We service truck and trailer axles in our own depots, and we build most of our workshop equipment ourselves. The worst job left is the axle U-bolts: two M24 nuts (36 mm across flats), tightened as a pair to 750 N m each. The kick goes into people's arms, and nobody can prove the torque afterwards. I want an overhead torque reaction manipulator with twin nutrunner spindles, 20 a year. One person guides it, both nuts run together at 120 rpm or more, and the torque is measured at each nut. It must use our 1 inch square drive sockets.

The two bolts stand 110 to 190 mm apart, with up to 35 mm of thread above the nut, and the change must need no tools. Nuts sit 700 to 1,100 mm above the floor, and each socket has to follow its own nut over 50 mm. Cover 3.5 x 2.5 m of floor, and turn 75° either way. Pushing it about should take under 80 N, and a grip must stand a 400 N hand pushing down. The roof beams are 2.2 m apart with their undersides at 3.98 m. You have 6 x 4.8 m of clear ceiling, and everything that hangs there must stay under 450 kg. The head must not come down if the air fails or a hose bursts, and I want a second safeguard if something breaks.

Each bay has 6 bar air and 400 V three-phase. The electricians supply the control cabinet, so bring everything to one connector. This is a premium tool: uptime matters more than price, and depots should get wearing parts from a catalogue. A small machine shop with a sheet-metal corner will make it. There's no money for moulds or casting patterns, and two fitters do all the assembly.

---

## What the nuts ask for

Both spindles turn the same way, so the head must hold 2 x 750 = 1,500 N m about the vertical. Left free to turn, it would push the two bolts sideways with 1,500 / 0.11 = 13.6 kN at the closest spacing. With one socket off its nut, the kick would go to the operator. The reaction therefore needs a stiff path to the roof at any height and angle.

The second limit is width. Bolts 110 mm apart mean that each spindle must be narrower than that along the line between them.

## Layout choices

| Choice | Taken | Weighed against it | Why it loses |
|---|---|---|---|
| Support | Rolling bridge and rigid column | Jointed arm on a floor mast | About 3 m of reach with 150 kg on it puts 4.4 kN m on the floor anchors, and the mast stands in the bay |
| Vertical guide | One 40 mm ball-spline shaft | Two 40 mm round guides, 145 mm apart | 10.3 kN sideways on each; 10.3 kN x 727 mm / 2 bends them at about 600 MPa |
| Balance | Air cylinder | Counterweight | Adds about 150 kg and passes the 450 kg limit |
| Holding the angle | Friction brake | Index pin every 15° | Half a step puts a socket 12 mm off its nut at 190 mm spacing |
| Spacing | Both spindles move, opposite ways | One fixed, one moving | The pair's middle shifts by 40 mm, so it can't stay on the swivel axis |

Two runways, 3.2 m apart, bolt flat under the beams on six plates. Bridge travel is 4 m and carriage travel 3 m. The sockets go from about 600 to 1,300 mm above the floor.

## A spindle under 100 mm wide

The servo motor gives 24 N m peak and 6,000 rpm. For 750 N m at 91% efficiency the ratio must be at least 34.3, and for 120 rpm at most 50. Three planetary stages of 24, 16 and 56 teeth give 3.33³ = 37. Two such stages would give only about 250 N m.

All three stages share one ring of 98 mm outside diameter. The sliding carriers are 100 mm long and touch at 100 mm spacing. At the last sun each of four planets carries 225 N m / 4 / 18 mm = 3,125 N, so that stage is 36 mm wide, with a case-hardened sun and planets.

The gearbox and motor stand on a hollow reaction torque sensor, and the output shaft passes through it. The sensor reads the nut's torque, plus the friction of the bearings and seals below. It is calibrated and can't be reamed with its neighbours, so three of its four dowels enter slots that allow for scatter in their pitch circle.

Below, a splined quill slides 70 mm on the output shaft. Its spring has a rate of 0.34 N/mm and pushes with 6 to 30 N.

## Changing the spacing by hand

A Tr20 x 4 screw with right- and left-hand halves moves the spindles 8 mm apart per crank turn, so the full range takes 15 turns. The lead angle is 4°, below the friction angle, so the screw holds itself. A lever clamps it as well. Its two flanged bronze nuts are bought, as they wear and depots couldn't order nuts turned here from a catalogue.

The screw pushes 90 mm beside the guide's centre and 112.5 mm above it. On 90 mm long strips the carrier would jam at a friction of 90 / (2 x (90 + 112.5)) = 0.22. Bronze-PTFE strips, at about 0.1, line all the sliding faces.

## Following 1,500 N m to the roof

| Place | Load | What it stands |
|---|---|---|
| Uprights | 3.9 kN each, about 123 MPa beside the windows | S355 |
| Swivel brake | 1,500 N m | 1,900 N m at 6 bar; needs about 4.8 bar |
| Spline shaft's 36 mm end | 164 MPa shear, before the notches of its two keyways | Fatigue to be worked out |
| Spline nuts | 1,500 N m, mostly on the lower two | 940 N m each, so the lowest may take 62% at most; their sharing is to be worked out |
| Nut keys | 25 kN / (3 x 40 mm) = 208 MPa, if two share evenly | S355 housing |
| Column tube, 76 x 4 | 48 MPa shear | S355 |
| Carriage posts, 25 mm | 2.1 kN each, about 115 MPa at the tapped ends | C45; the end screws need about 42 kN each to keep the joints shut, which crushes bare 6061-T6, so thick washers must go under their heads |
| Carriage side rollers | 1,500 / 0.544 / 2 = 1.4 kN each if only the outer four bear | Sealed cam followers in the rail's slot |
| Bridge side rollers | 1,500 / 0.784 / 2 = 1.0 kN each if only the outer four bear | The same cam followers |

The brake is applied by air, so a pressure switch keeps the spindles off until it grips. If the air fails under torque, the brake lets go and the grips kick: a check valve and a small air tank must hold it until the drives have let the torque down.

## Holding the head up

An 80 mm cylinder with a 25 mm rod has 4,536 mm² on its rod side. At 3.3 bar that is 1,497 N, close to the weight of the estimated 151 kg. At 6 bar it pulls 2,720 N. A blocking valve shuts when the air fails, and a rupture valve in the port shuts if the hose bursts. Two webbing fall arresters run from carriage to head.

## Grips that fit different people

Each handle has two 32 mm ball joints in one split clamp. With the handle stretched out level, a 400 N hand at 242 mm makes 97 N m. The clamp holds about 2 x 20 kN x 0.2 x 16 mm = 128 N m, with dry, blasted seats.

## Pieces for a shop without moulds

| Pieces | Material | Process and what it asks |
|---|---|---|
| Rails | 6063-T6 | Bought extrusion, sawn, drilled and tapped |
| Carriage, crown and top plates, trolley blades | 6061-T6 | Laser-cut; holes and seats tapped, bored or reamed |
| Base plate, uprights, yoke | S355 | Laser-cut; then ground, milled or bored where pieces meet |
| Column | S355 | Tube, housing and flange welded; nut seats ground afterwards |
| Spindle carriers | 42CrMo4 | Milled; guide and seats in one set-up |
| Ring gears, output shafts | 42CrMo4 | Turned; broached or hobbed |
| Suns, planets, quills | 16MnCr5 | Turned, cut, case-hardened, ground |
| Guards, boxes | DC01 | Laser-cut, rolled or folded, powder-coated |
| Grips | Acetal | Turned from rod |

Motors, sensors, bearings, ball spline, pitch nuts, cylinder, brake, valves, wheels, arresters and sockets are bought. Hobbing, broaching, hardening and gear grinding go to outside firms unless your shop has the machines: does it? The hours for 20 a year aren't worked out yet.

## One bundle from the roof

Power, signals and air start at one connector under the roof, beside the runway. The bundle hangs in loops from small trolleys along one runway rail and one bridge rail. An arm behind the cylinder then drops a free loop to a plug on the rear upright. That loop takes up lift and swivel.

## Assembly and service

The runway goes up first, then the bridge, then the carriage with its column and cylinder. Gearboxes are built on the bench. The swivel and top plate join the yoke, and the head frame hangs from them. Guards, boxes, handles, hoses and arresters come last. The head frame with its spindles, roughly 90 kg, is too heavy for two fitters to raise by hand, so a lifting table has to be chosen. A nose comes off downward on four screws without opening the gearbox. Some dowelled pieces are reamed together and must stay in pairs; the torque sensor is not one of them.

## Check against the brief

| Target | Verdict |
|---|---|
| 750 N m on each nut | Not shown yet: motor and gears give 809 N m, limited to 750, but that 8% rests on an assumed 91% efficiency. If a bench test finds less than 750, the motor must be stronger. Tooth life to be tested |
| 120 rpm | Met while running down: 6,000 / 37 = 162, run at 150. The last tightening will be slower, as the torque must build up slowly; speed at full torque to be tested |
| Torque measured at each nut | One sensor per spindle; accuracy to be tested. The control cabinet has to store the readings as proof; to be agreed with your electricians |
| M24 nuts, 1 inch drive, 35 mm of thread | Met with the catalogue socket chosen: 42 mm of room above the nut. The drive square is 33 mm long, so that the pin holds the socket below its 3 mm root radius; with 30 mm your own sockets would need a countersink there. Their pin holes may lie up to 19 mm below the top; to be checked |
| 110 to 190 mm, no tools | Met: 100 to 220 mm |
| Nuts at 700 to 1,100 mm; 50 mm follow | Met: 600 to 1,300 mm; 70 mm |
| 3.5 x 2.5 m; 75° each way | Floor met: 4 x 3 m. Turn missed: the swivel turns 90°, but one way the rear arrester strap catches on the cable arm. The strap's clearance on a turned head is to be tested once the valve box and the arm have moved |
| 6 x 4.8 m of ceiling, 3.98 m high | Met: about 5.4 x 4.3 m with the cable loop |
| Under 450 kg | Budget 325 kg; a piece-by-piece estimate gives about 373 kg. To be weighed |
| Push under 80 N | Estimated at 50 N; to be tested |
| 400 N on a grip | Clamp met on paper, 97 of 128 N m; clamp slip to be tested. The handle plate tips on an edge 7.5 mm below its two M8 screws: 400 N x 306 mm / 7.5 mm / 2 = 8.2 kN each, to be worked out with their preload |
| No kick to the operator | Missed if air or power fails under torque, until the brake has its check valve and air tank, and the drives and brake valve their stored supply. Otherwise to be tested, see below |
| Stays up without air or with a burst hose | Two valves provided; to be tested |
| Second safeguard | Missed: two arresters back up the column, cylinder and swivel, but without a margin, and are to be tested; the trolleys and rails above have no separate backup. Each trolley needs a roped catch beside it in the rail, and each rail safety ropes across its fixings, all to be sized, with the stronger arresters, within the 77 kg left |
| One connector | Met: it carries power, signals and air |
| Wearing parts from a catalogue | Partly: bearings, seals, slide strips, pitch nuts, wheels and sockets are; gears and quills are made here. Will your depots accept gears and quills from your own stores? |
| Cost | Not costed |

Weak spots that stay open:

- **Shaft twist.** At the lowest position 727 mm of shaft is free and winds up about 3° under 1,500 N m. The handles move with it, and the bolts take part of the reaction on low nuts. Their side load must be measured and compared with what the axle maker allows; a thicker shaft would cut it. Once the nuts are down, the drives build up and release the torque slowly, so that the grips creep instead of kicking; the rate is to be found by test. The stop button shuts the lift valve at once, but the drives let the torque down before a delayed relay in the cabinet cuts them and the brake's air, or the grips would spring back; a power cut takes both at once, so the drives and the brake valve need a stored supply, still to be sized, and what a power cut does to the grips is to be tested.
- **Arresters.** Each is rated for 150 kg, about the lifted mass, so neither has a margin alone. The rear strap passes close to the valve box, and turning the head can draw it across the box's edge, so it needs regular checks for chafing. Load arresters rated well above the weighed head must replace both, and the valve box must move clear of the strap at every angle. So must the cable arm below it, which catches the strap when the head turns one way; their new places have to be worked out.
- **Last gear stage.** If the planets share unevenly, tooth contact stress is estimated at 1,410 MPa of 1,500 allowed. An estimate can't carry a 6% margin: the sharing must be measured, and the gears widened if it is worse.
- **Carriers.** Their 0.1 mm side play is tight for the tolerances, so a few will need fitting by hand. The tolerances of slot, tongue and strips must be added up and the play set anew.

## Not yet fit to hang over a fitter

The model below doesn't have the stronger arresters, the new places of the valve box and the cable arm, the trolley and rail backups, the brake's check valve and air tank, the stored supply for the drives and the brake valve, or the post screws' washers. Its release waits for them, and for the test that sets how slowly the torque builds up and lets go.

design.py (build123d, millimetres) builds the pieces and their assembly, and ends with product, the parts list, where each made piece names the folder of its shop programs. Its other words: bodies: what moves as one, the first standing still; joins: how the copies of a body hold; joints: a tree, each at 0 in the pose drawn; stops: copies that meet at the end of a range; couples: gears, screws, belts and cables; springs: their two ends; cables: drawn only; order: each copy with the way it comes from, and how far; show: about six seconds of the product at work; stands: false if it is held, hung or bolted down; mounted: what a wall, door or bench holds; yearly: how many are made in a year; spec: the ratings, loads, sizes and flows of such a product; drives: what moves each axis; tools: tool points with their payload; tolerances: datums, sizes and fits that matter, by piece. Part 1 of 5:

FILE: design.py
"""Overhead torque reaction manipulator: a twin-spindle nutrunner on an air-balanced column under a light crane."""

import math
from collections import defaultdict, namedtuple
from functools import cache

from build123d import *


CUT = Mode.SUBTRACT
LEAD_IN = 0.5  # chamfer on turned ends, shoulders and bores
SLIP, RUN, PRESS = 0.03, 0.06, 0.04  # off or onto the shaft's diameter
TIGHT = 0.02  # seats of rolling bearings: m5 shafts, N7 bores
FLANK_L, FLANK_PLACE = 1, 0.02  # the straight flanks of a dowel's slot: their length, and their place, plus or minus
ROOT_R = 3  # of the inside corners that carry a spindle's full torque
PLATE_PLAY = 0.4  # end play that outlasts the thickness of rolled plate
PITCH = {3: 0.5, 4: 0.7, 5: 0.8, 6: 1, 8: 1.25, 10: 1.5, 12: 1.75, 16: 2}  # ISO 261
CORE = {3: 2.5, 4: 3.3, 5: 4.2, 6: 5, 8: 6.8, 10: 8.5, 12: 10.2, 16: 14}
CLEAR = {3: 3.4, 4: 4.5, 5: 5.5, 6: 6.6, 8: 9, 10: 11, 12: 13.5, 16: 17.5}  # ISO 273
CAP_HEAD = {4: (7, 3), 5: (8.5, 4), 6: (10, 5), 8: (13, 6), 10: (16, 8), 12: (18, 10), 16: (24, 14)}  # ISO 4762: head, key
HEXAGON = {6: (10, 4, 5.2), 12: (18, 7.5, 10.8), 16: (24, 10, 14.8)}  # ISO 4017, 4032: flats, head, nut
CIRCLIP = {12: (11.5, 1, 2), 16: (15.2, 1, 2.4), 35: (33, 1.5, 3.9)}  # DIN 471: groove, thickness, width
BORE_CIRCLIP = {60: (63, 2, 5.5), 62: (65, 2, 5.5)}  # DIN 472, likewise

# Head frame; z = 0 is the sockets' mouth, 1290 above the hall's floor
HEAD_W, HEAD_D, HEAD_R = 352, 400, 35
FRAME_T, TOP_T, BASE_Z, ROOF_Z = 15, 20, 360, 1025
DECK_Z, TOP_Z, FRONT_Y = BASE_Z + FRAME_T, ROOF_Z - TOP_T, -HEAD_D / 2
BASE_WINDOW, BASE_WINDOW_AT = (30, 44, 12), (-122, -122)  # for the handle buttons' cable
TOP_WINDOW, TOP_WINDOW_GRID = (100, 80, 25), (220, 260)
SHEET = 1.5
GUARD_Z, GUARD_H, GUARD_GAP = 377, 642, 75
VENT_D, VENT_PITCH, VENT_ROWS, VENT_Z = 12, 25, 25, 395
VENT_X, VENT_COLUMNS, SIDE_COLUMNS = 87.5, 3, 12
GUARD_SCREW_X, GUARD_SCREW_ZS = 44, [428 + 90 * k for k in range(7)]
UPRIGHT_W, UPRIGHT_H, UPRIGHT_Y = 100, TOP_Z - DECK_Z, HEAD_D / 2 - SHEET
UPRIGHT_WINDOW_W, UPRIGHT_WINDOWS = 40, [(422, 660), (725, 950)]
UPRIGHT_SCREW_XS, UPRIGHT_DOWEL_XS = (-39, -13, 13, 39), (-26, 26)
INLET, INLET_Z, INLET_GRID, INLET_L = (64, 140, 8), 885, (54, 120), 130  # the bundle's connector on the rear upright

# Pitch change
SPINDLE_PITCH, PITCH_MIN, PITCH_MAX = 140, 100, 220
CARRIER_W, CARRIER_L, CARRIER_H, CARRIER_R = 130, PITCH_MIN, 25, 10
LINER_W, LINER_L, LINER_T, LINER_X = 15, 90, 1.5, 56  # bronze and PTFE on steel, on all six sliding faces
TONGUE_W, TONGUE_R, SLOT_R, SLIDE_PLAY = 90, 3, 4.5, 0.1
SLOT_W, SLOT_L, TONGUE_H = TONGUE_W + 2 * LINER_T + SLIDE_PLAY, PITCH_MAX + CARRIER_L, FRAME_T + 2 * LINER_T + SLIDE_PLAY
CARRIER_Z = DECK_Z + LINER_T
SCREW_X, SCREW_Z, SCREW_D, SCREW_LEAD, JOURNAL_D = 90, 480, 20, 4, 14  # Tr20 x 4, ISO 2904; drawn plain
SCREW_WAIST_D, SCREW_WAIST_L = 15, 40
LUG_W, LUG_T, LUG_Z = 50, 40, DECK_Z + 2
LUG_SCREW_Z, LUG_SCREW_Y = CARRIER_Z + 13, 11
NUT_D, NUT_FLANGE_D, NUT_FLANGE_T, NUT_PCD = 32, 55, 12, 45  # bought flanged nuts
BRACKET_X0, BRACKET_X1, BRACKET_H, BRACKET_CORNER = 22, 122, 50, 14
BRACKET_TAB_T, BRACKET_T, BOSS_D, BOSS_T = 12, 50, 44, 5
BRACKET_SCREW_X, BRACKET_SCREW_DZ, CLAMP_SCREW_OUT = 34, 14, 32
BUSH_OD, BUSH_FLANGE_T, END_PLAY = 16, 1, 0.1
CRANK_R, CRANK_ANGLE, CRANK_SQUARE = 60, 13, 10
CRANK_HUB_D, CRANK_HUB_L, CRANK_END_D, CRANK_ARM_T = 24, 20, 14, 9
CRANK_Y = -UPRIGHT_Y - BRACKET_T - BOSS_T - BUSH_FLANGE_T - END_PLAY - CRANK_HUB_L

# Nose and socket
SOCKET_L, SOCKET_D, SOCKET_TIP_D, SOCKET_TIP_L = 94, 72, 58, 47
SOCKET_HEX, SOCKET_HEX_L, SOCKET_MOUTH = 36.3, 38, 45  # for M24 nuts on bolts that end within 42 of the nut
SQUARE, SOCKET_SQUARE, SQUARE_L, SOCKET_PIN_Z, SOCKET_RING = 25.4, 25.5, 33, 75, 6  # 1 inch drive, ISO 1174
DRIVE_FACE_Z = SOCKET_L + ROOT_R  # the pin holds the socket below the square's root
NOSE_Z, NOSE_D, NOSE_BORE, NOSE_PILOT_D, PILOT_L = 173, 78, 67, 74, 4
NOSE_FLANGE_T, NOSE_FLANGE_L, NOSE_SCREW_GRID = 24.5, 98, (70, 74)  # 25 plate, ground true after welding
NOSE_FLANGE_Z = CARRIER_Z - TONGUE_H - NOSE_FLANGE_T
CHEEK_W, CHEEK_TIP, CHEEK_H, CHEEK_STRAIGHT, CHEEK_T = 23, 9, 81, 24, 15
QUILL_D, QUILL_BORE, QUILL_COLLAR_D, QUILL_COLLAR_T, FLOAT = 55, 40, 65, 8, 70
BEVEL_DEPTH, BEVEL_ANGLE = 6, 40  # at the quill's foot, for a weld through the whole wall
QUILL_BEARING, QUILL_SEAL_T, QUILL_BEARING_GAP, THRUST_WASHER = (55, 63, 28), 5, 57, (56, NOSE_BORE - SLIDE_PLAY, 2)  # two needle bearings HK5528
NOSE_SEATS = (QUILL_SEAL_T + QUILL_BEARING[2] + 1, QUILL_BEARING[2] + 1)
THRUST_Z = NOSE_Z + sum(NOSE_SEATS) + QUILL_BEARING_GAP
QUILL_TOP = THRUST_Z + THRUST_WASHER[2] + QUILL_COLLAR_T
SPLINE_M, SPLINE_TEETH, SPLINE_GRIP = 1.5, 21, 38
DRIVE_DISC_T, DRIVE_SPIGOT_L, DRIVE_STEM_D = 8, 6, 20
OUT_Z, SPRING_Z = QUILL_TOP - SPLINE_GRIP, DRIVE_FACE_Z + DRIVE_DISC_T + DRIVE_SPIGOT_L
SPRING_D, SPRING_WIRE, SPRING_L, SPRING_FREE, SPRING_COILS = 26, 1.8, OUT_Z - SPRING_Z, 172, 22  # 6 to 30 N

# Spindle: three planetary stages in one ring
# At 750 N m each of the last stage's meshes carries 3125 N: 1070 MPa on the case-hardened flanks, 1410 with uneven sharing, of 1500 allowed
MODULE, SUN_TEETH, PLANET_TEETH, RING_TEETH, PLANET_COUNT, BACKLASH = 1.5, 24, 16, 56, 4, 0.1
SHIFT = 0.3  # of planets and ring; the suns have as much the other way
STAGE_RATIO, ORBIT, SUN_TURN = 1 + RING_TEETH / SUN_TEETH, MODULE * (SUN_TEETH + PLANET_TEETH) / 2, 180 / SUN_TEETH
SUN_D, PLANET_D = MODULE * (SUN_TEETH + 2 - 2 * SHIFT), MODULE * (PLANET_TEETH + 2 + 2 * SHIFT)
RING_TIP = 0.8  # addendum of the ring's teeth, in modules
RING_D, RING_BORE, RING_PILOT_D, REGISTER = 98, MODULE * (RING_TEETH - 2 * RING_TIP + 2 * SHIFT), 90, 3
FAST_W, SLOW_W, GEAR_PLAY, HOB_ROOM, SUN_NECK_D, SPIGOT_L = 12, 36, 0.2, 20, 31, 11
CAGE_D, CAGE_T, CAGE_SLOT, CAP_T, CAP_BORE, CAP_PCD = 80, 10, 30, 6, 40, 66
PLANET_PIN_D, NEEDLE_OD, PLANET_BORE = 10, 14, 13.97
OUT_D, OUT_BEARING, OUT_SEAL, OUT_BORE = 35, (35, 62, 14), (40, 62, 7), 42
HOUSING_Z, HOUSING_H, HOUSING_D, HOUSING_PILOT_D, HOUSING_PCD, HOUSING_LIP_D = CARRIER_Z + CARRIER_H, 42, 98, 66, 84, 56
SENSOR_Z, SENSOR_H, SENSOR_FLANGE, SENSOR_HUB_D, SENSOR_HUB_L, SENSOR_PCD = HOUSING_Z + HOUSING_H, 50, 10, 70, 16, 55
TIE_PLATE, TIE_PLATE_T, TIE_ROD_GRID = (124, 98, 8), 8, (108, 72)
RING_Z, RING_HUB_T, RING_HUB_FLOOR = SENSOR_Z + SENSOR_H + TIE_PLATE_T, 14, 6
THIRD_Z = RING_Z + RING_HUB_T + 1.5 + CAGE_T  # the floors of the three planet carriers
SECOND_Z = THIRD_Z + BUSH_FLANGE_T + SLOW_W + HOB_ROOM + CAGE_T
FIRST_Z = SECOND_Z + BUSH_FLANGE_T + FAST_W + HOB_ROOM + CAGE_T
MOTOR_W, MOTOR_L, MOTOR_FLANGE, ADAPTER_H = 90, 250, 12, 17
MOTOR_PILOT_D, MOTOR_PCD, MOTOR_SHAFT_D, MOTOR_SHAFT_L, MOTOR_KEY = 80, 100, 19, 40, 6  # IEC 60072 flange 100
MOTOR_Z, FIRST_SUN_L, FIRST_SUN_LIFT = FIRST_Z + 1.5 + MOTOR_SHAFT_L, 37, 0.5  # the sun is set 1 clear of the motor's face
ADAPTER_Z = MOTOR_Z - ADAPTER_H
RING_L = ADAPTER_Z - RING_Z

# Handles
HANDLE_X, HANDLE_Z, HANDLE_PLATE, HANDLE_SCREW_X = 146, 386, (66, 56, 12), 22
KNUCKLE_D, KNUCKLE_FOOT_D, KNUCKLE_OUT, KNUCKLE_FLAT, KNUCKLE_ANGLE, KNUCKLE_PEG = 34, 22, 22, 14, 52, (12, 10)
BALL_D, BALL_NECK_D, BALL_OUT = 32, 16, 36
BALL_SHANK_L, STUD_PIN_D, STUD_PIN_L, STUD_PIN_DEPTH = 22, 5, 28, KNUCKLE_FLAT
CLAMP_D, CLAMP_L, CLAMP_SPAN, CLAMP_GAP, CLAMP_SCREW_Y, CLAMP_SEAT = 44, 58, 44, 2, 11, 12
STEM_D, STEM_L, STEM_CORE_D, STEM_CORE_L, BUTTON_AT, BUTTON_SEAT = 30, 99, 24, 90, 64, 12
GRIP_D, GRIP_L = 36, 125
SWITCH_BLOCK, SWITCH_SPAN = (68, 38, 28), 48
HANDLE_POSES = {-1: (40, (-59, 53), (-21, 40)), 1: (29, (57, 26), (21, 28))}  # knuckle's roll; clamp and grip: outward, downward

# Button box
BOX_W, BOX_H, BOX_D, BOX_Z, LIP = 170, 286, 86.5, 853, 18
BOX_END_T, GASKET_W, GASKET_T, LID_GAP = 3, 12, 3, 2  # the lids squeeze their foam by a third
LID_FACE = BOX_D + LID_GAP + SHEET
LID_W, LID_SCREW_GRID, PANEL_HOLE = 160, (150, 272), 22.3  # IEC 60947-5-1
PANEL = [(35 * (column - 1.5), 96 - 55 * row) for row in range(3) for column in range(4)]
STOP_AT, SELECTOR_AT, SELECTOR_GRID = (-41, -75), (45, -69), (36, 36)
STRIP_W, STRIP_T, STRIP_SCREW_X, STRIP_SCREW_ZS, STRIP_EDGE, BOX_SPACER_L = 60, 4, 15, (698, 975), 10, 45
BOX_Y, PLUG_OUT, PLUG_HOLE = -UPRIGHT_Y - BOX_SPACER_L - STRIP_T, 42, 20.2
BOARD, BOARD_GRID, BOARD_LIFT = (110, 80, 1.6), (100, 70), 8
JUNCTION_AT, DISTRIBUTOR_AT = (-137.5, 532.5), (122, -158)

# Swivel
SWIVEL_D, SWIVEL_H, SWIVEL_PILOT_D, SWIVEL_PCD, SWIVEL_RANGE = 104, 83, 74, 89, 90
SWIVEL_FOOT_H, SWIVEL_NECK_D = 26, 84
SWIVEL_BEARING, SWIVEL_SEAL, SWIVEL_RIB_Z, SWIVEL_RIB_H, SWIVEL_RIB_D = (40, 68, 19), (45, 68, 8), 31, 22, 62
GREASE_RING = (40.1, 67.5, 0.3)
BRAKE_D, BRAKE_H, BRAKE_BORE, BRAKE_PCD, BRAKE_STROKE = 212, 60, 108, 196, 1
BRAKE_HUB_D, BRAKE_HUB_T, BRAKE_HUB_PCD, BRAKE_NECK_D, BRAKE_DISCS_Z, BRAKE_DISCS_T, BRAKE_ROOM_D = 148, 25, 128, 124, 30, 20, 180
STOP_PIN_Y, STOP_PIN_D, STOP_POST_D, STOP_POST_L = 134, 12, 24, 70
YOKE_Z, YOKE_T, YOKE_W, YOKE_L, YOKE_Y = ROOF_Z + 95, 20, 104, 280, 8
YOKE_TOP = YOKE_Z + YOKE_T
PIVOT_HEAD_D, PIVOT_HEAD_T, PIVOT_PCD, PIVOT_THREAD_L = 70, 8, 58, 12
PIVOT_Z = ROOF_Z + SWIVEL_RIB_Z - SWIVEL_BEARING[2] - PIVOT_THREAD_L

# Column
GUIDE_Y, CYLINDER_Y, LIFT_UP, LIFT_DOWN = -90, 55, 10, 690
TUBE_D, TUBE_WALL, TUBE_Z, WIPER_CAP_T, WIPER_PCD, WIPER = 76, 4, 1272, 10, 68, (40, 50, 6)
SHAFT_D, SHAFT_END_D, SPLINE_NUT_D, SPLINE_NUT_L, SPLINE_NUT_SPAN = 40, 36, 60, 90, 250
KEY_W, KEY_H, NUT_KEY_L, SHAFT_KEY_L, KEY_SUNK = 10, 8, 50, 90, 5  # DIN 6885
NUT_HOUSING_Z, NUT_HOUSING_L, NUT_HOUSING_PILOT = TUBE_Z + WIPER_CAP_T, 348, 3
BUFFER_D, BUFFER_T, COLLAR_T, STOP_RING_D, STOP_RING_T = 60, 10, 10, 64, 4
SHAFT_TOP = NUT_HOUSING_Z + NUT_HOUSING_L + STOP_RING_T + LIFT_DOWN + BUFFER_T
SHAFT_SOCKET_D, SHAFT_SOCKET_L, SHAFT_SOCKET_PCD = 72, 105, 56
CROWN_Z, PLATE_T = SHAFT_TOP + COLLAR_T + BUFFER_T + LIFT_UP, 12
TUBE_L = CROWN_Z - PLATE_T - NUT_HOUSING_Z - NUT_HOUSING_L + NUT_HOUSING_PILOT
COLUMN_FLANGE, COLUMN_SCREW_GRID, COLUMN_DOWELS = (170, 140, 12), (130, 104), [(-65, 26), (65, -26)]
CYLINDER_Z, CYLINDER_W, CYLINDER_CAP, CYLINDER_STROKE, BARREL_W = 1290, 94, 43, 800, 91  # ISO 15552, bore 80
CYLINDER_L, CYLINDER_EYE, EYE_W, PIN_D = 128 + CYLINDER_STROKE, 36, 50, 16
ROD_OUT, FLOAT_JOINT_L = 61, 79
CYLINDER_LUG_W, CYLINDER_LUG_L = 50, CROWN_Z - CYLINDER_Z - CYLINDER_L - CYLINDER_EYE
TUBE_CLAMP, TUBE_CLAMP_Z, TUBE_CLAMP_SCREW_X = (108, 48), 1400, 46
ARM_Z, ARM_W, ARM_L, ARM_ANGLE, ARM_CLIP_AT = 1490, 36, 470, 18, 200  # holds the service loop behind the head

# Valve box
VALVE_BOX, VALVE_BOX_Y, VALVE_BOX_Z, DOOR_SCREW_GRID = (300, 300, 146.5), 150, 1785, (280, 270)
SADDLE_W, SADDLE_T, SADDLE_BAR_T, SADDLE_GAP, SADDLE_SCREW_GRID = 124, 20, 12, 1, (108, 250)
VALVE_PLATE, VALVE_PLATE_GRID, VALVE_PLATE_LIFT = (260, 270, 6), (244, 244), 8
VALVE_UNITS = {"Valve terminal": (10, -40, 130), "Balance regulator": (65, 70, 60), "Pressure switch": (-20, 70, 44), "Brake switch": (-85, 70, 44), "Terminal strip": (-70, -105, 80)}  # x, y, screws apart
VALVE_GLANDS, GLAND_HOLE, GLAND_OUT = [(-105, 1), (20, -1), (100, -1), (-15, -1)], 20.5, 50  # x; top or bottom wall
EXHAUST_D, EXHAUST_HOLE, EXHAUST_FLATS, EXHAUST_X, EXHAUST_OUT = 40, 40.5, 46, 20, 100  # the valves and the regulator blow off through the floor
FILTER_Z, FILTER_SCREW_Z, FILTER_SCREW_SPAN, FILTER_OUT = 1830, 1875, 34, 48

# Carriage and crane
CARRIAGE_Z, CARRIAGE_Y, CARRIAGE_W, CARRIAGE_T = 2190, 45, 500, 15
CARRIAGE_WINDOW, CARRIAGE_WINDOW_Y = (104, 244, 12), -13
CROWN, CROWN_T, CROWN_Y, POST_D, POST_GRID = (290, 360, 8), 20, 22, 25, (214, 284)
CROWN_WINDOW, CROWN_WINDOW_Y = (150, 70, 20), 140
POST_L = CROWN_Z - CARRIAGE_Z - CARRIAGE_T
RAIL_W, RAIL_H, RAIL_WALL, RAIL_FLANGE, RAIL_SLOT = 90, 140, 4.5, 8, 26.4
RAIL_WEB, RAIL_SKIN, RAIL_INSET = 3.5, 2.5, 1  # the upper box's walls; its sides stand back
TEE_MOUTH, TEE_W, TEE_LIP, TEE_H, RAIL_BOSS = 18, 30, 7, 11, 13
WHEEL_D, WHEEL_W, AXLE_D, AXLE_XS, WHEEL_PLAY = 50, 17, 12, (-81, -27, 27, 81), 0.5
ROLLER_D, ROLLER_W, ROLLER_STUD_L, ROLLER_X = 26, 12, 23, 102  # side rollers in the rail's slot
AXLE_Z, RAIL_ROOF = RAIL_FLANGE + WHEEL_D / 2, RAIL_FLANGE + WHEEL_D + WHEEL_PLAY
BLADE_L, BLADE_T, BLADE_H, BLADE_NECK, BLADE_TIP, PIN_DROP, BUMPER_D, BUMPER_L = 260, 20, 45, 110, 36, 30, 45, 80
CLEVIS, CLEVIS_R, CLEVIS_PIN_Z, CLEVIS_SLOT, CLEVIS_FLOOR, CLEVIS_SCREW_X = (50, 50, 66), 12, 48, BLADE_T + 1, 28, 13
GAUGE, TROLLEY_SPAN, TRUCK_SPAN, TIE_T = 410, 340, 580, 20
BRIDGE_Z = CARRIAGE_Z + CARRIAGE_T + CLEVIS_PIN_Z + PIN_DROP
RUNWAY_Z = BRIDGE_Z + RAIL_H + TIE_T + CLEVIS_PIN_Z + PIN_DROP
CARRIAGE_RANGE, BRIDGE_RANGE = (-350, 2650), (-2000, 2000)
BRIDGE_L, RUNWAY_L, RUNWAY_YS = 4200, 5350, (-700, 2500)
CARRIAGE_REACH, TRUCK_REACH = [(span + BLADE_L) / 2 + BUMPER_L for span in (TROLLEY_SPAN, TRUCK_SPAN)]
STOP_BOLT, STOP_BLOCK, STOP_IN = 12, (25, 35), 45  # the cable trolleys pass under the blocks
STOP_Z = RAIL_ROOF - WHEEL_PLAY - STOP_BLOCK[1] / 2
BRIDGE_END, RUNWAY_END = CARRIAGE_Y + CARRIAGE_RANGE[1] + CARRIAGE_REACH + STOP_IN, BRIDGE_RANGE[0] - TRUCK_REACH - STOP_IN
BRIDGE_STOPS, RUNWAY_STOPS = [(STOP_IN - STOP_BLOCK[0] / 2, STOP_IN + high - low + 2 * reach + STOP_BLOCK[0] / 2)
                              for (low, high), reach in ((CARRIAGE_RANGE, CARRIAGE_REACH), (BRIDGE_RANGE, TRUCK_REACH))]
TIE, TIE_BOLT_GRID, TIE_WASHER, END_PLATE_T = (640, 90), (GAUGE, 44), (17, 30, 3), 8
HANGER_XS, HANGER_PLATE, HANGER_T, HANGER_GRID = (-2000, 200, 2400), (160, 80), 25, (130, 50)  # bolted flat under the hall's steelwork

# Screws of the cable clips and earth lugs, each on its own piece
TIE_CLIP, TIE_EARTH, CARRIAGE_CLIPS, CARRIAGE_EARTH = (300, -36), (240, -33), [(75, -114), (-75, -114)], (-150, -80)
COLUMN_CLIP, GUARD_EARTH_X, GUARD_EARTH_Z = (-42, 36), 130, 985

# Fall arresters
LINK_R, LINK_WIRE, LINK_L, LINK_GATE = 23, 10, 95, (-49, -12)  # carabiner, on its centre line
HANG_HOLE, HANG_WEB, HANG_SINKS = 28, 24, (13.4, 10.9)
EYE_Y, EYE_POST_D, EYE_POST_L, EYE_POST_THREAD = 170, 30, 65, TOP_T
REEL_SWING, PACK_LEANS = 35, [(5, 0), (-13, -19)]
REEL_DROP, PACK_L, PACK_TWIST, STRAP_W, STRAP_T = 210, 200, 60, 45, 5

Holes = namedtuple("Holes", "kind d plane spots depth through recess sink pitch", defaults=(True, None, None, None))


def face(origin, normal, across=None):
    """The face that holes enter by; its normal points out of the metal."""
    return Plane(origin, across or ((0, 1, 0) if abs(normal[0]) == 1 else (1, 0, 0)), normal)


def top(z):
    return face((0, 0, z), (0, 0, 1))


def under(z=0):
    """Seen from below: y is mirrored."""
    return face((0, 0, z), (0, 0, -1))


def grid(dx, dy, x=0, y=0):
    return [(x + i * dx / 2, y + j * dy / 2) for i in (-1, 1) for j in (-1, 1)]


def pair(dx, x=0, y=0):
    return [(x - dx, y), (x + dx, y)]


def polar(r, angle):
    return r * math.cos(math.radians(angle)), r * math.sin(math.radians(angle))


def circle_of(pcd, count, start=0, y=0):
    return [(u, v + y) for u, v in (polar(pcd / 2, start + 360 * k / count) for k in range(count))]


def moved(spots, x=0, y=0):
    return [(u + x, v + y) for u, v in spots]


def tapped(m, plane, spots, depth, through=False, pitch=None):
    return Holes("tap", m, plane, spots, depth, through, pitch=pitch or PITCH[m])


def drilled(d, plane, spots, depth, through=True):
    return Holes("drill", d, plane, spots, depth, through)


def reamed(d, plane, spots, depth, through=True):
    return Holes("ream", d, plane, spots, depth, through, sink=d + 2 * LEAD_IN)


def dowelled(d, plane, spots, depth, through=True):
    """Reamed under size, so that an m6 dowel is a press fit."""
    return reamed(d - (0.03 if d > 8 else 0.02), plane, spots, depth, through)


def slotted(d, plane, spots, depth, through=True):
    """Radial slots for the dowels of a bought part: their flanks take the torque, their length the scatter of its pitch circle."""
    return Holes("slot", d + RUN, plane, spots, depth, through, sink=d + RUN + 2 * LEAD_IN)


def cleared(m, plane, spots, depth):
    return drilled(CLEAR[m], plane, spots, depth)


def counterbored(m, plane, spots, depth):
    return Holes("drill", CLEAR[m], plane, spots, depth, recess=(CAP_HEAD[m][0] + 1.5, m + 0.5))


def countersunk(m, plane, spots, depth):
    return Holes("drill", CLEAR[m], plane, spots, depth, sink=2.24 * m)  # ISO 10642


def pilot_hole(holes):
    """Size and depth of the drill that goes before a tap or reamer."""
    if holes.kind == "tap":
        return CORE[holes.d] if holes.pitch == PITCH[holes.d] else holes.d - holes.pitch, holes.depth + 3 * holes.pitch
    return (round(holes.d - 0.2, 1), holes.depth + 1) if holes.kind == "ream" else (holes.d, holes.depth)


def rod(d, z0, z1, spots=((0, 0),), mode=Mode.ADD):
    with Locations(*[(x, y, (z0 + z1) / 2) for x, y in spots]):
        Cylinder(d / 2, abs(z1 - z0), mode=mode)


def slab(w, l, r, z0, z1, spots=((0, 0),), mode=Mode.ADD):
    with BuildSketch(Plane.XY.offset(z0)) as outline:
        with Locations(*spots):
            RectangleRounded(w, l, r) if r else Rectangle(w, l)
    extrude(outline.sketch, z1 - z0, mode=mode)


def hexagon(flats, z0, z1, mode=Mode.ADD):
    with BuildSketch(Plane.XY.offset(z0)) as outline:
        RegularPolygon(flats / 2, 6, major_radius=False)
    extrude(outline.sketch, z1 - z0, mode=mode)


def boss(d, plane, height, spots=((0, 0),), mode=Mode.ADD):
    with Locations(plane):
        rod(d, 0, height, spots, mode)


def cut_slots(slots):
    for x, y in slots.spots:
        with BuildSketch(slots.plane) as outline:
            with Locations((x, y)):
                SlotCenterToCenter(FLANK_L, slots.d, rotation=math.degrees(math.atan2(y, x)))
        extrude(outline.sketch, -slots.depth, mode=CUT)
        chamfer(edges(Select.LAST).group_by(Axis.Z)[-1], LEAD_IN)


def drill(*patterns):
    for holes in patterns:
        if holes.kind == "slot":
            cut_slots(holes)
            continue
        boss(holes.d, holes.plane, -holes.depth, holes.spots, CUT)
        if not holes.through and holes.kind != "drill":
            d, depth = pilot_hole(holes)
            boss(d, holes.plane, -depth, holes.spots, CUT)
        if holes.recess:
            boss(holes.recess[0], holes.plane, -holes.recess[1], holes.spots, CUT)
        if holes.sink:
            with Locations(holes.plane), Locations(*holes.spots):
                Cone(holes.d / 2, holes.sink / 2, (holes.sink - holes.d) / 2, align=(Align.CENTER, Align.CENTER, Align.MAX), mode=CUT)


def envelope(steps, inside=False):
    """The diameters of (diameter, length) steps with their grooves filled."""
    high, low = (min, max) if inside else (max, min)
    sizes = [d for d, _ in steps]
    return [low(high(sizes[: k + 1]), high(sizes[k:])) for k in range(len(sizes))]


def contour(steps, inside=False):
    """(r, z) along (diameter, length) steps from z = 0 up, with a lead-in at each open corner."""
    way, filled, points, z = -1 if inside else 1, envelope(steps, inside), [], 0
    for k, (d, length) in enumerate(steps):
        first, last = [d > 0 and d == filled[k] and (j in (-1, len(steps)) or way * (d - filled[j]) > 2 * LEAD_IN) for j in (k - 1, k + 1)]
        points += [(d / 2 - way * LEAD_IN, z), (d / 2, z + LEAD_IN)] if first else [(d / 2, z)]
        z += length
        points += [(d / 2, z - LEAD_IN), (d / 2 - way * LEAD_IN, z)] if last else [(d / 2, z)]
    return [p for p, before in zip(points, [None, *points]) if p != before]


def spun(points, mode=Mode.ADD):
    with BuildSketch(Plane.XZ) as section:
        Polygon(*points, align=None)
    revolve(section.sketch, Axis.Z, mode=mode)


def length_of(steps):
    return sum(length for _, length in steps)


def turned(outside, inside=None):
    spun(contour(outside) + contour(inside or [(0, length_of(outside))], True)[::-1])


def groove(d):
    return CIRCLIP[d][0], CIRCLIP[d][1] + 0.1


def bore_groove(d):
    return BORE_CIRCLIP[d][0], BORE_CIRCLIP[d][1] + 0.15


def keyway(width, reach, z0, z1, sides=(1,)):
    slab(reach, width, 0, z0, z1, [(side * reach / 2, 0) for side in sides], CUT)


@cache
def teeth(count, module, shift=0, backlash=BACKLASH, tip=1, root=1.25):
    """A 20 degree involute outline with a tooth on +x."""
    angle, pitch_r = math.radians(20), module * count / 2
    base_r, tip_r, root_r = pitch_r * math.cos(angle), pitch_r + module * (tip + shift), pitch_r - module * (root - shift)
    thickness = math.pi * module / 2 + 2 * shift * module * math.tan(angle) - backlash

    def half(r):
        roll = math.acos(min(base_r / r, 1))
        return math.degrees(thickness / (2 * pitch_r) + math.tan(angle) - angle - math.tan(roll) + roll)

    foot_r = max(base_r, root_r)
    with BuildSketch() as outline:
        with BuildLine():
            for k in range(count):
                a = 360 * k / count
                for side in (-1, 1):
                    ThreePointArc(*[polar(r, a + side * half(r)) for r in (foot_r, 0.6 * foot_r + 0.4 * tip_r, tip_r)])
                    if root_r < base_r:
                        Line(polar(root_r, a + side * half(root_r)), polar(base_r, a + side * half(base_r)))
                ThreePointArc(polar(tip_r, a - half(tip_r)), polar(tip_r, a), polar(tip_r, a + half(tip_r)))
                ThreePointArc(polar(root_r, a + half(root_r)), polar(root_r, a + 180 / count), polar(root_r, a + 360 / count - half(root_r)))
        make_face()
    return outline.sketch


def hobbed(count, module, shift, length):
    with BuildSketch() as gaps:
        Circle(module * (count / 2 + 2))
        add(teeth(count, module, shift, tip=1.05), mode=CUT)
    extrude(gaps.sketch, length, dir=(0, 0, 1), mode=CUT)


def inner_teeth(count, module, shift=0, tip=1, backlash=BACKLASH):
    return teeth(count, module, shift, -backlash, 1.25, tip)


def broached(outline, z0, z1):
    extrude(Pos(0, 0, z0) * outline, z1 - z0, dir=(0, 0, 1), mode=CUT)


# ---------------------------------------------------------------- crane

CENTRE = [(0, 0)]
RAIL_IN, RAIL_SIDE = RAIL_W / 2 - RAIL_WALL, RAIL_W / 2 - RAIL_INSET
TEE_Z, BOSS_IN = RAIL_H - TEE_LIP - TEE_H, RAIL_W / 2 - RAIL_BOSS


def both_halves(half):
    return half + [(-u, v) for u, v in reversed(half)]


RAIL_OUTLINE = both_halves([
    (RAIL_IN, RAIL_ROOF), (RAIL_IN, RAIL_FLANGE), (RAIL_SLOT / 2, RAIL_FLANGE), (RAIL_SLOT / 2, 0), (RAIL_W / 2 - 2, 0), (RAIL_W / 2, 2),
    (RAIL_W / 2, RAIL_ROOF + RAIL_BOSS - RAIL_WEB), (RAIL_SIDE, RAIL_ROOF + RAIL_BOSS), (RAIL_SIDE, RAIL_H - RAIL_BOSS), (RAIL_W / 2, RAIL_H - RAIL_BOSS + RAIL_WEB),
    (RAIL_W / 2, RAIL_H - 2), (RAIL_W / 2 - 2, RAIL_H), (TEE_MOUTH / 2, RAIL_H), (TEE_MOUTH / 2, RAIL_H - TEE_LIP), (TEE_W / 2, RAIL_H - TEE_LIP), (TEE_W / 2, TEE_Z)])
RAIL_VOID = both_halves([
    (BOSS_IN, RAIL_ROOF + RAIL_WEB), (BOSS_IN, RAIL_ROOF + RAIL_BOSS), (RAIL_SIDE - RAIL_SKIN, RAIL_ROOF + RAIL_BOSS), (RAIL_SIDE - RAIL_SKIN, RAIL_H - RAIL_BOSS),
    (BOSS_IN, RAIL_H - RAIL_BOSS), (BOSS_IN, RAIL_H - RAIL_WEB), (TEE_W / 2 + RAIL_WEB, RAIL_H - RAIL_WEB), (TEE_W / 2 + RAIL_WEB, TEE_Z - RAIL_SKIN)])
RAIL_PORTS = [spot for z in (RAIL_ROOF + RAIL_BOSS / 2, RAIL_H - RAIL_BOSS / 2) for spot in pair((RAIL_W - RAIL_BOSS) / 2, y=z)]


def rail_holes(length, stops):
    return [tapped(6, face((0, 0, 0), (-1, 0, 0), (0, -1, 0)), RAIL_PORTS, 18), tapped(6, face((length, 0, 0), (1, 0, 0)), RAIL_PORTS, 18),
            drilled(STOP_BOLT + 0.5, face((0, -RAIL_W / 2, STOP_Z), (0, -1, 0)), [(x, 0) for x in stops], RAIL_W)]


def rail(length, stops):
    with BuildPart() as part:
        with BuildSketch(Plane.YZ):
            Polygon(*RAIL_OUTLINE, align=None)
            Polygon(*RAIL_VOID, align=None, mode=CUT)
        extrude(amount=length, dir=(1, 0, 0))
        drill(*rail_holes(length, stops))
    return part.part


def make_runway_rail():
    return rail(RUNWAY_L, RUNWAY_STOPS)


def make_bridge_rail():
    return rail(BRIDGE_L, BRIDGE_STOPS)


END_PLATE_HOLES = [cleared(6, top(END_PLATE_T), RAIL_PORTS, END_PLATE_T)]


def make_end_plate():
    with BuildPart() as part:
        slab(RAIL_W, RAIL_H, 3, 0, END_PLATE_T, [(0, RAIL_H / 2)])
        drill(*END_PLATE_HOLES)
    return part.part


STOP_BLOCK_L = 2 * RAIL_IN - PLATE_PLAY
STOP_BLOCK_HOLES = [drilled(STOP_BOLT + 0.5, face((STOP_BLOCK_L / 2, 0, 0), (1, 0, 0)), CENTRE, STOP_BLOCK_L)]


def make_stop_block():
    """It lies across the rail on a through bolt, and the rail's roof keeps it square to the buffer."""
    with BuildPart() as part:
        Box(STOP_BLOCK_L, *STOP_BLOCK)
        drill(*STOP_BLOCK_HOLES)
    return part.part


HANGER_HOLES = [Holes("drill", CLEAR[16], top(HANGER_T), grid(0, TIE_BOLT_GRID[1])[:2], HANGER_T, recess=(26, 16.5)), cleared(12, top(HANGER_T), grid(*HANGER_GRID), HANGER_T)]


def make_hanger_plate():
    """The heads of the rail's two screws lie under its top face."""
    with BuildPart() as part:
        slab(*HANGER_PLATE, 0, 0, HANGER_T)
        drill(*HANGER_HOLES)
    return part.part


TIE_HOLES = [cleared(16, top(TIE_T), grid(*TIE_BOLT_GRID), TIE_T),
             cleared(10, top(TIE_T), pair(CLEVIS_SCREW_X, -TRUCK_SPAN / 2) + pair(CLEVIS_SCREW_X, TRUCK_SPAN / 2), TIE_T), tapped(6, top(TIE_T), [TIE_CLIP, TIE_EARTH], 12)]


def make_bridge_tie():
    with BuildPart() as part:
        slab(*TIE, 0, 0, TIE_T)
        drill(*TIE_HOLES)
    return part.part


BLADE_HOLES = [reamed(AXLE_D, top(BLADE_T), [(x, AXLE_Z) for x in AXLE_XS], BLADE_T), reamed(PIN_D, top(BLADE_T), [(0, -PIN_DROP)], BLADE_T),
               tapped(8, face((BLADE_L / 2, AXLE_Z, BLADE_T / 2), (1, 0, 0)), CENTRE, 14),
               tapped(10, face((0, AXLE_Z - BLADE_H / 2, BLADE_T / 2), (0, -1, 0)), pair(ROLLER_X), ROLLER_STUD_L + 2, pitch=1)]


def make_trolley_blade():
    with BuildPart() as part:
        with BuildSketch() as outline:
            low, high = AXLE_Z - BLADE_H / 2, AXLE_Z + BLADE_H / 2
            Polygon(*both_halves([(BLADE_TIP / 2, -PIN_DROP - BLADE_TIP / 2), (BLADE_NECK / 2, low), (BLADE_L / 2, low), (BLADE_L / 2, high)]), align=None)
            fillet(outline.vertices(), 6)
        extrude(amount=BLADE_T)
        drill(*BLADE_HOLES)
    return part.part


def headed_pin(d, grip):
    """From the tip up to the head, with a circlip's groove."""
    return [(d - RUN, 3), groove(d), (d - RUN, grip + PLATE_PLAY), (d + 6, 3)]


AXLE = headed_pin(AXLE_D, BLADE_T + 2 * WHEEL_W)
CLEVIS_PIN = headed_pin(PIN_D, CLEVIS[1])
CYLINDER_PIN = headed_pin(PIN_D, EYE_W + 1 + 2 * FRAME_T)


def make_trolley_axle():
    with BuildPart() as part:
        turned(AXLE)
    return part.part


def make_clevis_pin():
    with BuildPart() as part:
        turned(CLEVIS_PIN)
    return part.part


def make_cylinder_pin():
    with BuildPart() as part:
        turned(CYLINDER_PIN)
    return part.part


CLEVIS_HOLES = [tapped(10, under(), pair(CLEVIS_SCREW_X), 18), reamed(PIN_D, face((0, -CLEVIS[1] / 2, CLEVIS_PIN_Z), (0, -1, 0)), CENTRE, CLEVIS[1])]


def clevis_outline():
    with BuildSketch(Plane.YZ) as outline:
        Rectangle(*CLEVIS[1:], align=(Align.CENTER, Align.MIN))
        fillet(outline.vertices().group_by(Axis.Y)[-1], CLEVIS_R)
    return outline.sketch


def make_clevis():
    with BuildPart() as part:
        extrude(clevis_outline(), CLEVIS[0] / 2, both=True)
        slab(CLEVIS[0], CLEVIS_SLOT, 0, CLEVIS_FLOOR, CLEVIS[2], mode=CUT)
        drill(*CLEVIS_HOLES)
    return part.part


# ---------------------------------------------------------------- carriage and column

POSTS = grid(*POST_GRID, y=CROWN_Y)
CARRIAGE_CLEVISES = grid(GAUGE, TROLLEY_SPAN, y=CARRIAGE_Y)
CARRIAGE_HOLES = [cleared(12, top(CARRIAGE_T), POSTS, CARRIAGE_T),
                  cleared(10, top(CARRIAGE_T), moved(CARRIAGE_CLEVISES, y=-CLEVIS_SCREW_X) + moved(CARRIAGE_CLEVISES, y=CLEVIS_SCREW_X), CARRIAGE_T),
                  drilled(HANG_HOLE, top(CARRIAGE_T), [(0, CARRIAGE_Y + side * (CARRIAGE_W / 2 - HANG_WEB - HANG_HOLE / 2)) for side in (-1, 1)], CARRIAGE_T),
                  tapped(6, top(CARRIAGE_T), [*CARRIAGE_CLIPS, CARRIAGE_EARTH], CARRIAGE_T, True)]


def make_carriage_plate():
    with BuildPart() as part:
        slab(CARRIAGE_W, CARRIAGE_W, 12, 0, CARRIAGE_T, [(0, CARRIAGE_Y)])
        slab(*CARRIAGE_WINDOW, 0, CARRIAGE_T, [(0, CARRIAGE_WINDOW_Y)], CUT)
        drill(*CARRIAGE_HOLES)
    return part.part


POST = [(POST_D, POST_L)]
POST_HOLES = [tapped(12, top(POST_L), CENTRE, 24), tapped(12, under(), CENTRE, 24)]


def make_post():
    with BuildPart() as part:
        turned(POST)
        drill(*POST_HOLES)
    return part.part


COLUMN_SCREWS = [(i * COLUMN_SCREW_GRID[0] / 2, j * COLUMN_SCREW_GRID[1] / 2) for i in (-1, 0, 1) for j in (-1, 0, 1) if i or j]
CYLINDER_LUG_GRID = (EYE_W + 1 + FRAME_T, 26)
CROWN_HOLES = [cleared(12, top(CROWN_T), POSTS, CROWN_T), cleared(12, top(CROWN_T), moved(COLUMN_SCREWS, y=GUIDE_Y), CROWN_T),
               cleared(8, top(CROWN_T), grid(*CYLINDER_LUG_GRID, y=CYLINDER_Y), CROWN_T), reamed(10, top(CROWN_T), moved(COLUMN_DOWELS, y=GUIDE_Y), CROWN_T),
               drilled(4, top(CROWN_T), [(0, GUIDE_Y)], CROWN_T)]  # the column breathes through it


def make_crown_plate():
    with BuildPart() as part:
        slab(*CROWN, 0, CROWN_T, [(0, CROWN_Y)])
        slab(*CROWN_WINDOW, 0, CROWN_T, [(0, CROWN_WINDOW_Y)], CUT)
        drill(*CROWN_HOLES)
    return part.part


COLUMN_FLANGE_HOLES = [tapped(12, top(PLATE_T), COLUMN_SCREWS, PLATE_T, True), dowelled(10, top(PLATE_T), COLUMN_DOWELS, PLATE_T)]


def make_column_flange():
    with BuildPart() as part:
        slab(*COLUMN_FLANGE, 0, PLATE_T)
        rod(TUBE_D - 2 * TUBE_WALL, 0, PLATE_T, mode=CUT)
        drill(*COLUMN_FLANGE_HOLES)
    return part.part


def make_column_tube():
    with BuildPart() as part:
        rod(TUBE_D, 0, TUBE_L)
        rod(TUBE_D - 2 * TUBE_WALL, 0, TUBE_L, mode=CUT)
    return part.part


NUT_STACK = SPLINE_NUT_SPAN + SPLINE_NUT_L
NUT_HOUSING = ([(TUBE_D, NUT_HOUSING_L - NUT_HOUSING_PILOT), (TUBE_D - 2 * TUBE_WALL - 0.4, NUT_HOUSING_PILOT)],
               [(SPLINE_NUT_D, NUT_STACK), bore_groove(SPLINE_NUT_D), (SPLINE_NUT_D, NUT_HOUSING_L - NUT_STACK - bore_groove(SPLINE_NUT_D)[1])])
WIPER_SCREWS = circle_of(WIPER_PCD, 6, 30)
NUT_HOUSING_HOLES = [tapped(4, under(), WIPER_SCREWS, 12)]
KEY_ROOM = KEY_H - KEY_SUNK + 0.3


def make_nut_housing():
    with BuildPart() as part:
        turned(*NUT_HOUSING)
        keyway(KEY_W, SPLINE_NUT_D / 2 + KEY_ROOM, 0, NUT_HOUSING_L)
        drill(*NUT_HOUSING_HOLES)
    return part.part


def make_stop_ring():
    """The lower buffer lands on it."""
    with BuildPart() as part:
        rod(STOP_RING_D, 0, STOP_RING_T)
        rod(SHAFT_D + 3, 0, STOP_RING_T, mode=CUT)
    return part.part


SPACER_D, SPACER_WALL, SPACER_L = SPLINE_NUT_D - 1, 4, SPLINE_NUT_SPAN - 2 * SPLINE_NUT_L


def make_nut_spacer():
    with BuildPart() as part:
        rod(SPACER_D, 0, SPACER_L)
        rod(SPACER_D - 2 * SPACER_WALL, 0, SPACER_L, mode=CUT)
    return part.part


WIPER_CAP = [(TUBE_D, WIPER_CAP_T)], [(SHAFT_D + 2, WIPER_CAP_T - WIPER[2]), WIPER[1:]]
WIPER_CAP_HOLES = [cleared(4, under(), WIPER_SCREWS, WIPER_CAP_T)]


def make_wiper_cap():
    with BuildPart() as part:
        turned(*WIPER_CAP)
        drill(*WIPER_CAP_HOLES)
    return part.part


STOP_COLLAR = [(BUFFER_D, COLLAR_T), (SHAFT_D, BUFFER_T - 3)], [(CLEAR[12], 5), (20, COLLAR_T + BUFFER_T - 8)]


def make_stop_collar():
    with BuildPart() as part:
        turned(*STOP_COLLAR)
    return part.part


SHAFT_SOCKET = [(SHAFT_SOCKET_D, SHAFT_SOCKET_L)], [(SHAFT_END_D, SHAFT_SOCKET_L)]
SHAFT_SOCKET_SCREWS, SHAFT_SOCKET_DOWELS = [grid(*polar(SHAFT_SOCKET_PCD, angle)) for angle in (22.5, 67.5)]
SHAFT_SOCKET_HOLES = [tapped(8, under(), SHAFT_SOCKET_SCREWS, 17), reamed(10, under(), SHAFT_SOCKET_DOWELS, 16, False)]


def make_shaft_socket():
    """Two keys and four dowels pass the 1500 N m of both spindles to the yoke."""
    with BuildPart() as part:
        turned(*SHAFT_SOCKET)
        keyway(KEY_W, SHAFT_END_D / 2 + KEY_ROOM, 0, SHAFT_SOCKET_L, (-1, 1))
        drill(*SHAFT_SOCKET_HOLES)
    return part.part


CYLINDER_LUG_HOLES = [reamed(PIN_D, top(FRAME_T), CENTRE, FRAME_T), tapped(8, face((0, CYLINDER_LUG_L, FRAME_T / 2), (0, 1, 0)), pair(CYLINDER_LUG_GRID[1] / 2), 21)]


def make_cylinder_lug():
    with BuildPart() as part:
        with BuildSketch():
            Rectangle(CYLINDER_LUG_W, CYLINDER_LUG_L, align=(Align.CENTER, Align.MIN))
            Circle(CYLINDER_LUG_W / 2)
        extrude(amount=FRAME_T)
        drill(*CYLINDER_LUG_HOLES)
    return part.part


TUBE_CLAMP_HOLES = [cleared(6, face((TUBE_CLAMP_SCREW_X, TUBE_CLAMP[1], FRAME_T / 2), (0, 1, 0)), CENTRE, TUBE_CLAMP[1] - CLAMP_GAP / 2),
                    tapped(6, face((-TUBE_CLAMP_SCREW_X, CLAMP_GAP / 2, FRAME_T / 2), (0, -1, 0)), CENTRE, 14), tapped(6, top(FRAME_T), [COLUMN_CLIP], FRAME_T, True)]

def make_tube_clamp():
    """One half of the collar that carries the cable bundle's last clip."""
    with BuildPart() as part:
        slab(TUBE_CLAMP[0], TUBE_CLAMP[1] - CLAMP_GAP / 2, 2, 0, FRAME_T, [(0, TUBE_CLAMP[1] / 2 + CLAMP_GAP / 4)])
        rod(TUBE_D, 0, FRAME_T, mode=CUT)
        drill(*TUBE_CLAMP_HOLES)
    return part.part


# ---------------------------------------------------------------- swivel

PIVOT_SCREWS, SWIVEL_SCREWS, SWIVEL_DOWELS = circle_of(PIVOT_PCD, 4, 45), circle_of(SWIVEL_PCD, 6), circle_of(SWIVEL_PCD, 2, 90)
BRAKE_SCREWS, BRAKE_HUB_SCREWS = circle_of(BRAKE_PCD, 8, 22.5), circle_of(BRAKE_HUB_PCD, 6)
YOKE_HOLES = [tapped(6, top(YOKE_T), PIVOT_SCREWS, YOKE_T, True), cleared(10, top(YOKE_T), BRAKE_HUB_SCREWS, YOKE_T),
              dowelled(10, top(YOKE_T), moved(SHAFT_SOCKET_DOWELS, y=GUIDE_Y), YOKE_T), dowelled(STOP_PIN_D, top(YOKE_T), [(0, STOP_PIN_Y)], YOKE_T),
              counterbored(8, under(), moved(SHAFT_SOCKET_SCREWS, y=-GUIDE_Y), YOKE_T), counterbored(12, under(), [(0, -GUIDE_Y), (0, -CYLINDER_Y)], YOKE_T),
              reamed(SWIVEL_SEAL[0], top(YOKE_T), CENTRE, YOKE_T)]


def make_yoke():
    with BuildPart() as part:
        slab(YOKE_W, YOKE_L, 40, 0, YOKE_T, [(0, YOKE_Y)])
        rod(BRAKE_HUB_D, 0, YOKE_T)
        drill(*YOKE_HOLES)
    return part.part


PIVOT_SEAT_L = 2 * SWIVEL_BEARING[2] + SWIVEL_RIB_H
PIVOT = [(SWIVEL_BEARING[0], PIVOT_THREAD_L), (SWIVEL_BEARING[0] - 2.3, 3), (SWIVEL_BEARING[0] + TIGHT, PIVOT_SEAT_L - 3),  # M40 x 1.5 for a KM8 nut
         (SWIVEL_SEAL[0] - SLIP, YOKE_TOP - PIVOT_Z - PIVOT_THREAD_L - PIVOT_SEAT_L), (PIVOT_HEAD_D, PIVOT_HEAD_T)]
PIVOT_HOLES = [cleared(6, top(length_of(PIVOT)), PIVOT_SCREWS, PIVOT_HEAD_T)]


def make_pivot():
    with BuildPart() as part:
        turned(PIVOT)
        drill(*PIVOT_HOLES)
    return part.part


SWIVEL_HOUSING = ([(SWIVEL_PILOT_D - RUN, PILOT_L), (SWIVEL_D, SWIVEL_FOOT_H), (SWIVEL_NECK_D, SWIVEL_H - SWIVEL_FOOT_H)],
                  [(SWIVEL_BEARING[1] - TIGHT, PILOT_L + SWIVEL_RIB_Z), (SWIVEL_RIB_D, SWIVEL_RIB_H), (SWIVEL_BEARING[1] - TIGHT, SWIVEL_H - SWIVEL_RIB_Z - SWIVEL_RIB_H)])
SWIVEL_HOUSING_HOLES = [tapped(8, under(PILOT_L), SWIVEL_SCREWS, 18), dowelled(8, under(PILOT_L), SWIVEL_DOWELS, 12, False)]


def make_swivel_housing():
    with BuildPart() as part:
        turned(*SWIVEL_HOUSING)
        drill(*SWIVEL_HOUSING_HOLES)
    return part.part


STOP_POST = [(12, TOP_T - 3), (9.5, 3), (STOP_POST_D, STOP_POST_L)]
STOP_POST_HOLES = [drilled(8, face((STOP_POST_D / 2, 0, TOP_T + 25), (1, 0, 0)), CENTRE, STOP_POST_D)]
STOP_POST_ANGLE = SWIVEL_RANGE + 2 * math.degrees(math.asin((STOP_PIN_D + STOP_POST_D) / 4 / STOP_PIN_Y))
STOP_POSTS = [polar(STOP_PIN_Y, 90 + side * STOP_POST_ANGLE) for side in (1, -1)]


def make_stop_post():
    """Two of them meet the yoke's stop pin at the ends of the swivel's range."""
    with BuildPart() as part:
        turned(STOP_POST)
        drill(*STOP_POST_HOLES)
    return part.part


# ---------------------------------------------------------------- head frame

UPRIGHT_SCREWS, UPRIGHT_DOWELS = [[(x, side * (UPRIGHT_Y - FRAME_T / 2)) for side in (-1, 1) for x in xs] for xs in (UPRIGHT_SCREW_XS, UPRIGHT_DOWEL_XS)]
DISTRIBUTOR_SCREW_X = 38
BASE_HOLES = [cleared(8, top(FRAME_T), UPRIGHT_SCREWS, FRAME_T), dowelled(6, top(FRAME_T), UPRIGHT_DOWELS, FRAME_T),
              tapped(4, top(FRAME_T), pair(DISTRIBUTOR_SCREW_X, *DISTRIBUTOR_AT), FRAME_T, True),
              tapped(8, face((0, FRONT_Y, FRAME_T / 2), (0, -1, 0)), pair(HANDLE_SCREW_X, -HANDLE_X) + pair(HANDLE_SCREW_X, HANDLE_X), 19)]


def make_base_plate():
    with BuildPart() as part:
        with BuildSketch() as outline:
            Rectangle(HEAD_W, HEAD_D)
            fillet(outline.vertices().group_by(Axis.Y)[-1], HEAD_R)
        extrude(amount=FRAME_T)
        slab(SLOT_W, SLOT_L, SLOT_R, 0, FRAME_T, mode=CUT)
        slab(*BASE_WINDOW, 0, FRAME_T, [BASE_WINDOW_AT], CUT)
        drill(*BASE_HOLES)
    return part.part


TOP_HOLES = [cleared(8, top(TOP_T), UPRIGHT_SCREWS, TOP_T), dowelled(6, top(TOP_T), UPRIGHT_DOWELS, TOP_T),
             cleared(8, top(TOP_T), SWIVEL_SCREWS + BRAKE_SCREWS, TOP_T), reamed(8, top(TOP_T), SWIVEL_DOWELS, TOP_T),
             tapped(12, top(TOP_T), [(0, -EYE_Y), (0, EYE_Y), *STOP_POSTS], TOP_T, True), reamed(SWIVEL_PILOT_D, top(TOP_T), CENTRE, TOP_T)]


def make_top_plate():
    with BuildPart() as part:
        slab(HEAD_W - 2 * SHEET - 1, HEAD_D - 2 * SHEET - 1, HEAD_R - SHEET, 0, TOP_T)
        slab(*TOP_WINDOW, 0, TOP_T, grid(*TOP_WINDOW_GRID), CUT)
        drill(*TOP_HOLES)
    return part.part


BRACKET_SCREWS = [(BRACKET_SCREW_X - SCREW_X, side * BRACKET_SCREW_DZ) for side in (-1, 1)]
STRIP_SCREWS = [spot for z in STRIP_SCREW_ZS for spot in pair(STRIP_SCREW_X, y=z - BOX_Z)]
UPRIGHT_HOLES = [tapped(4, top(FRAME_T), [spot for z in GUARD_SCREW_ZS for spot in pair(GUARD_SCREW_X, y=z - DECK_Z)], 9),
                 tapped(6, top(FRAME_T), moved(STRIP_SCREWS, y=BOX_Z - DECK_Z), FRAME_T, True),
                 tapped(8, top(FRAME_T), grid(2 * BRACKET_SCREW_X, 2 * BRACKET_SCREW_DZ, y=SCREW_Z - DECK_Z), FRAME_T, True),
                 *[holes for end in (face((0, 0, FRAME_T / 2), (0, -1, 0)), face((0, UPRIGHT_H, FRAME_T / 2), (0, 1, 0)))
                   for holes in (tapped(8, end, [(x, 0) for x in UPRIGHT_SCREW_XS], 18), reamed(6, end, [(x, 0) for x in UPRIGHT_DOWEL_XS], 13))],
                 tapped(4, top(FRAME_T), grid(*INLET_GRID, y=INLET_Z - DECK_Z), 10)]


def make_upright():
    with BuildPart() as part:
        slab(UPRIGHT_W, UPRIGHT_H, 0, 0, FRAME_T, [(0, UPRIGHT_H / 2)])
        for low, high in UPRIGHT_WINDOWS:
            slab(UPRIGHT_WINDOW_W, high - low, 8, 0, FRAME_T, [(0, (low + high) / 2 - DECK_Z)], CUT)
        drill(*UPRIGHT_HOLES)
    return part.part


VENT_MIDDLE = VENT_Z + VENT_PITCH * (VENT_ROWS - 1) / 2 - GUARD_Z
NOTCH_X, NOTCH_H = BRACKET_X1 + 2, BRACKET_H + 2


def guard(side, notched):
    """A U of sheet that wraps one side of the head, from z = 0 up."""
    with BuildPart() as part:
        with BuildSketch():
            RectangleRounded(HEAD_W, HEAD_D, HEAD_R)
            RectangleRounded(HEAD_W - 2 * SHEET, HEAD_D - 2 * SHEET, HEAD_R - SHEET, mode=CUT)
            with Locations((side * (GUARD_GAP - HEAD_W) / 2, 0)):
                Rectangle(HEAD_W, HEAD_D, mode=CUT)
        extrude(amount=GUARD_H)
        with BuildSketch(Plane.XZ):
            with Locations((side * VENT_X, VENT_MIDDLE)), GridLocations(VENT_PITCH, VENT_PITCH, VENT_COLUMNS, VENT_ROWS):
                Circle(VENT_D / 2)
            with Locations(*[(side * GUARD_SCREW_X, z - GUARD_Z) for z in GUARD_SCREW_ZS]):
                Circle(CLEAR[5] / 2)
        extrude(amount=HEAD_D, both=True, mode=CUT)
        with BuildSketch(Plane.YZ):
            with Locations((0, VENT_MIDDLE)), GridLocations(VENT_PITCH, VENT_PITCH, SIDE_COLUMNS, VENT_ROWS):
                Circle(VENT_D / 2)
        extrude(amount=side * HEAD_W, mode=CUT)
        drill(cleared(6, face((side * GUARD_EARTH_X, HEAD_D / 2, GUARD_EARTH_Z - GUARD_Z), (0, 1, 0)), CENTRE, SHEET))
        if notched:
            with BuildSketch(Plane.XZ):
                with Locations((0, SCREW_Z - GUARD_Z)):
                    RectangleRounded(2 * NOTCH_X, NOTCH_H, 3)
            extrude(amount=HEAD_D, mode=CUT)
    return part.part


def make_left_guard():
    return guard(-1, False)


def make_right_guard():
    return guard(1, True)


EYE_POST = [(12, EYE_POST_THREAD - 3), (9.5, 3), (EYE_POST_D, EYE_POST_L)]
EYE_POST_HOLES = [tapped(12, top(length_of(EYE_POST)), CENTRE, 24), drilled(8, face((EYE_POST_D / 2, 0, EYE_POST_THREAD + 15), (1, 0, 0)), CENTRE, EYE_POST_D)]


def make_eye_post():
    with BuildPart() as part:
        turned(EYE_POST)
        drill(*EYE_POST_HOLES)
    return part.part


# ---------------------------------------------------------------- pitch change

HOUSING_SCREWS, HOUSING_DOWELS = circle_of(HOUSING_PCD, 6), circle_of(HOUSING_PCD, 2, 150)
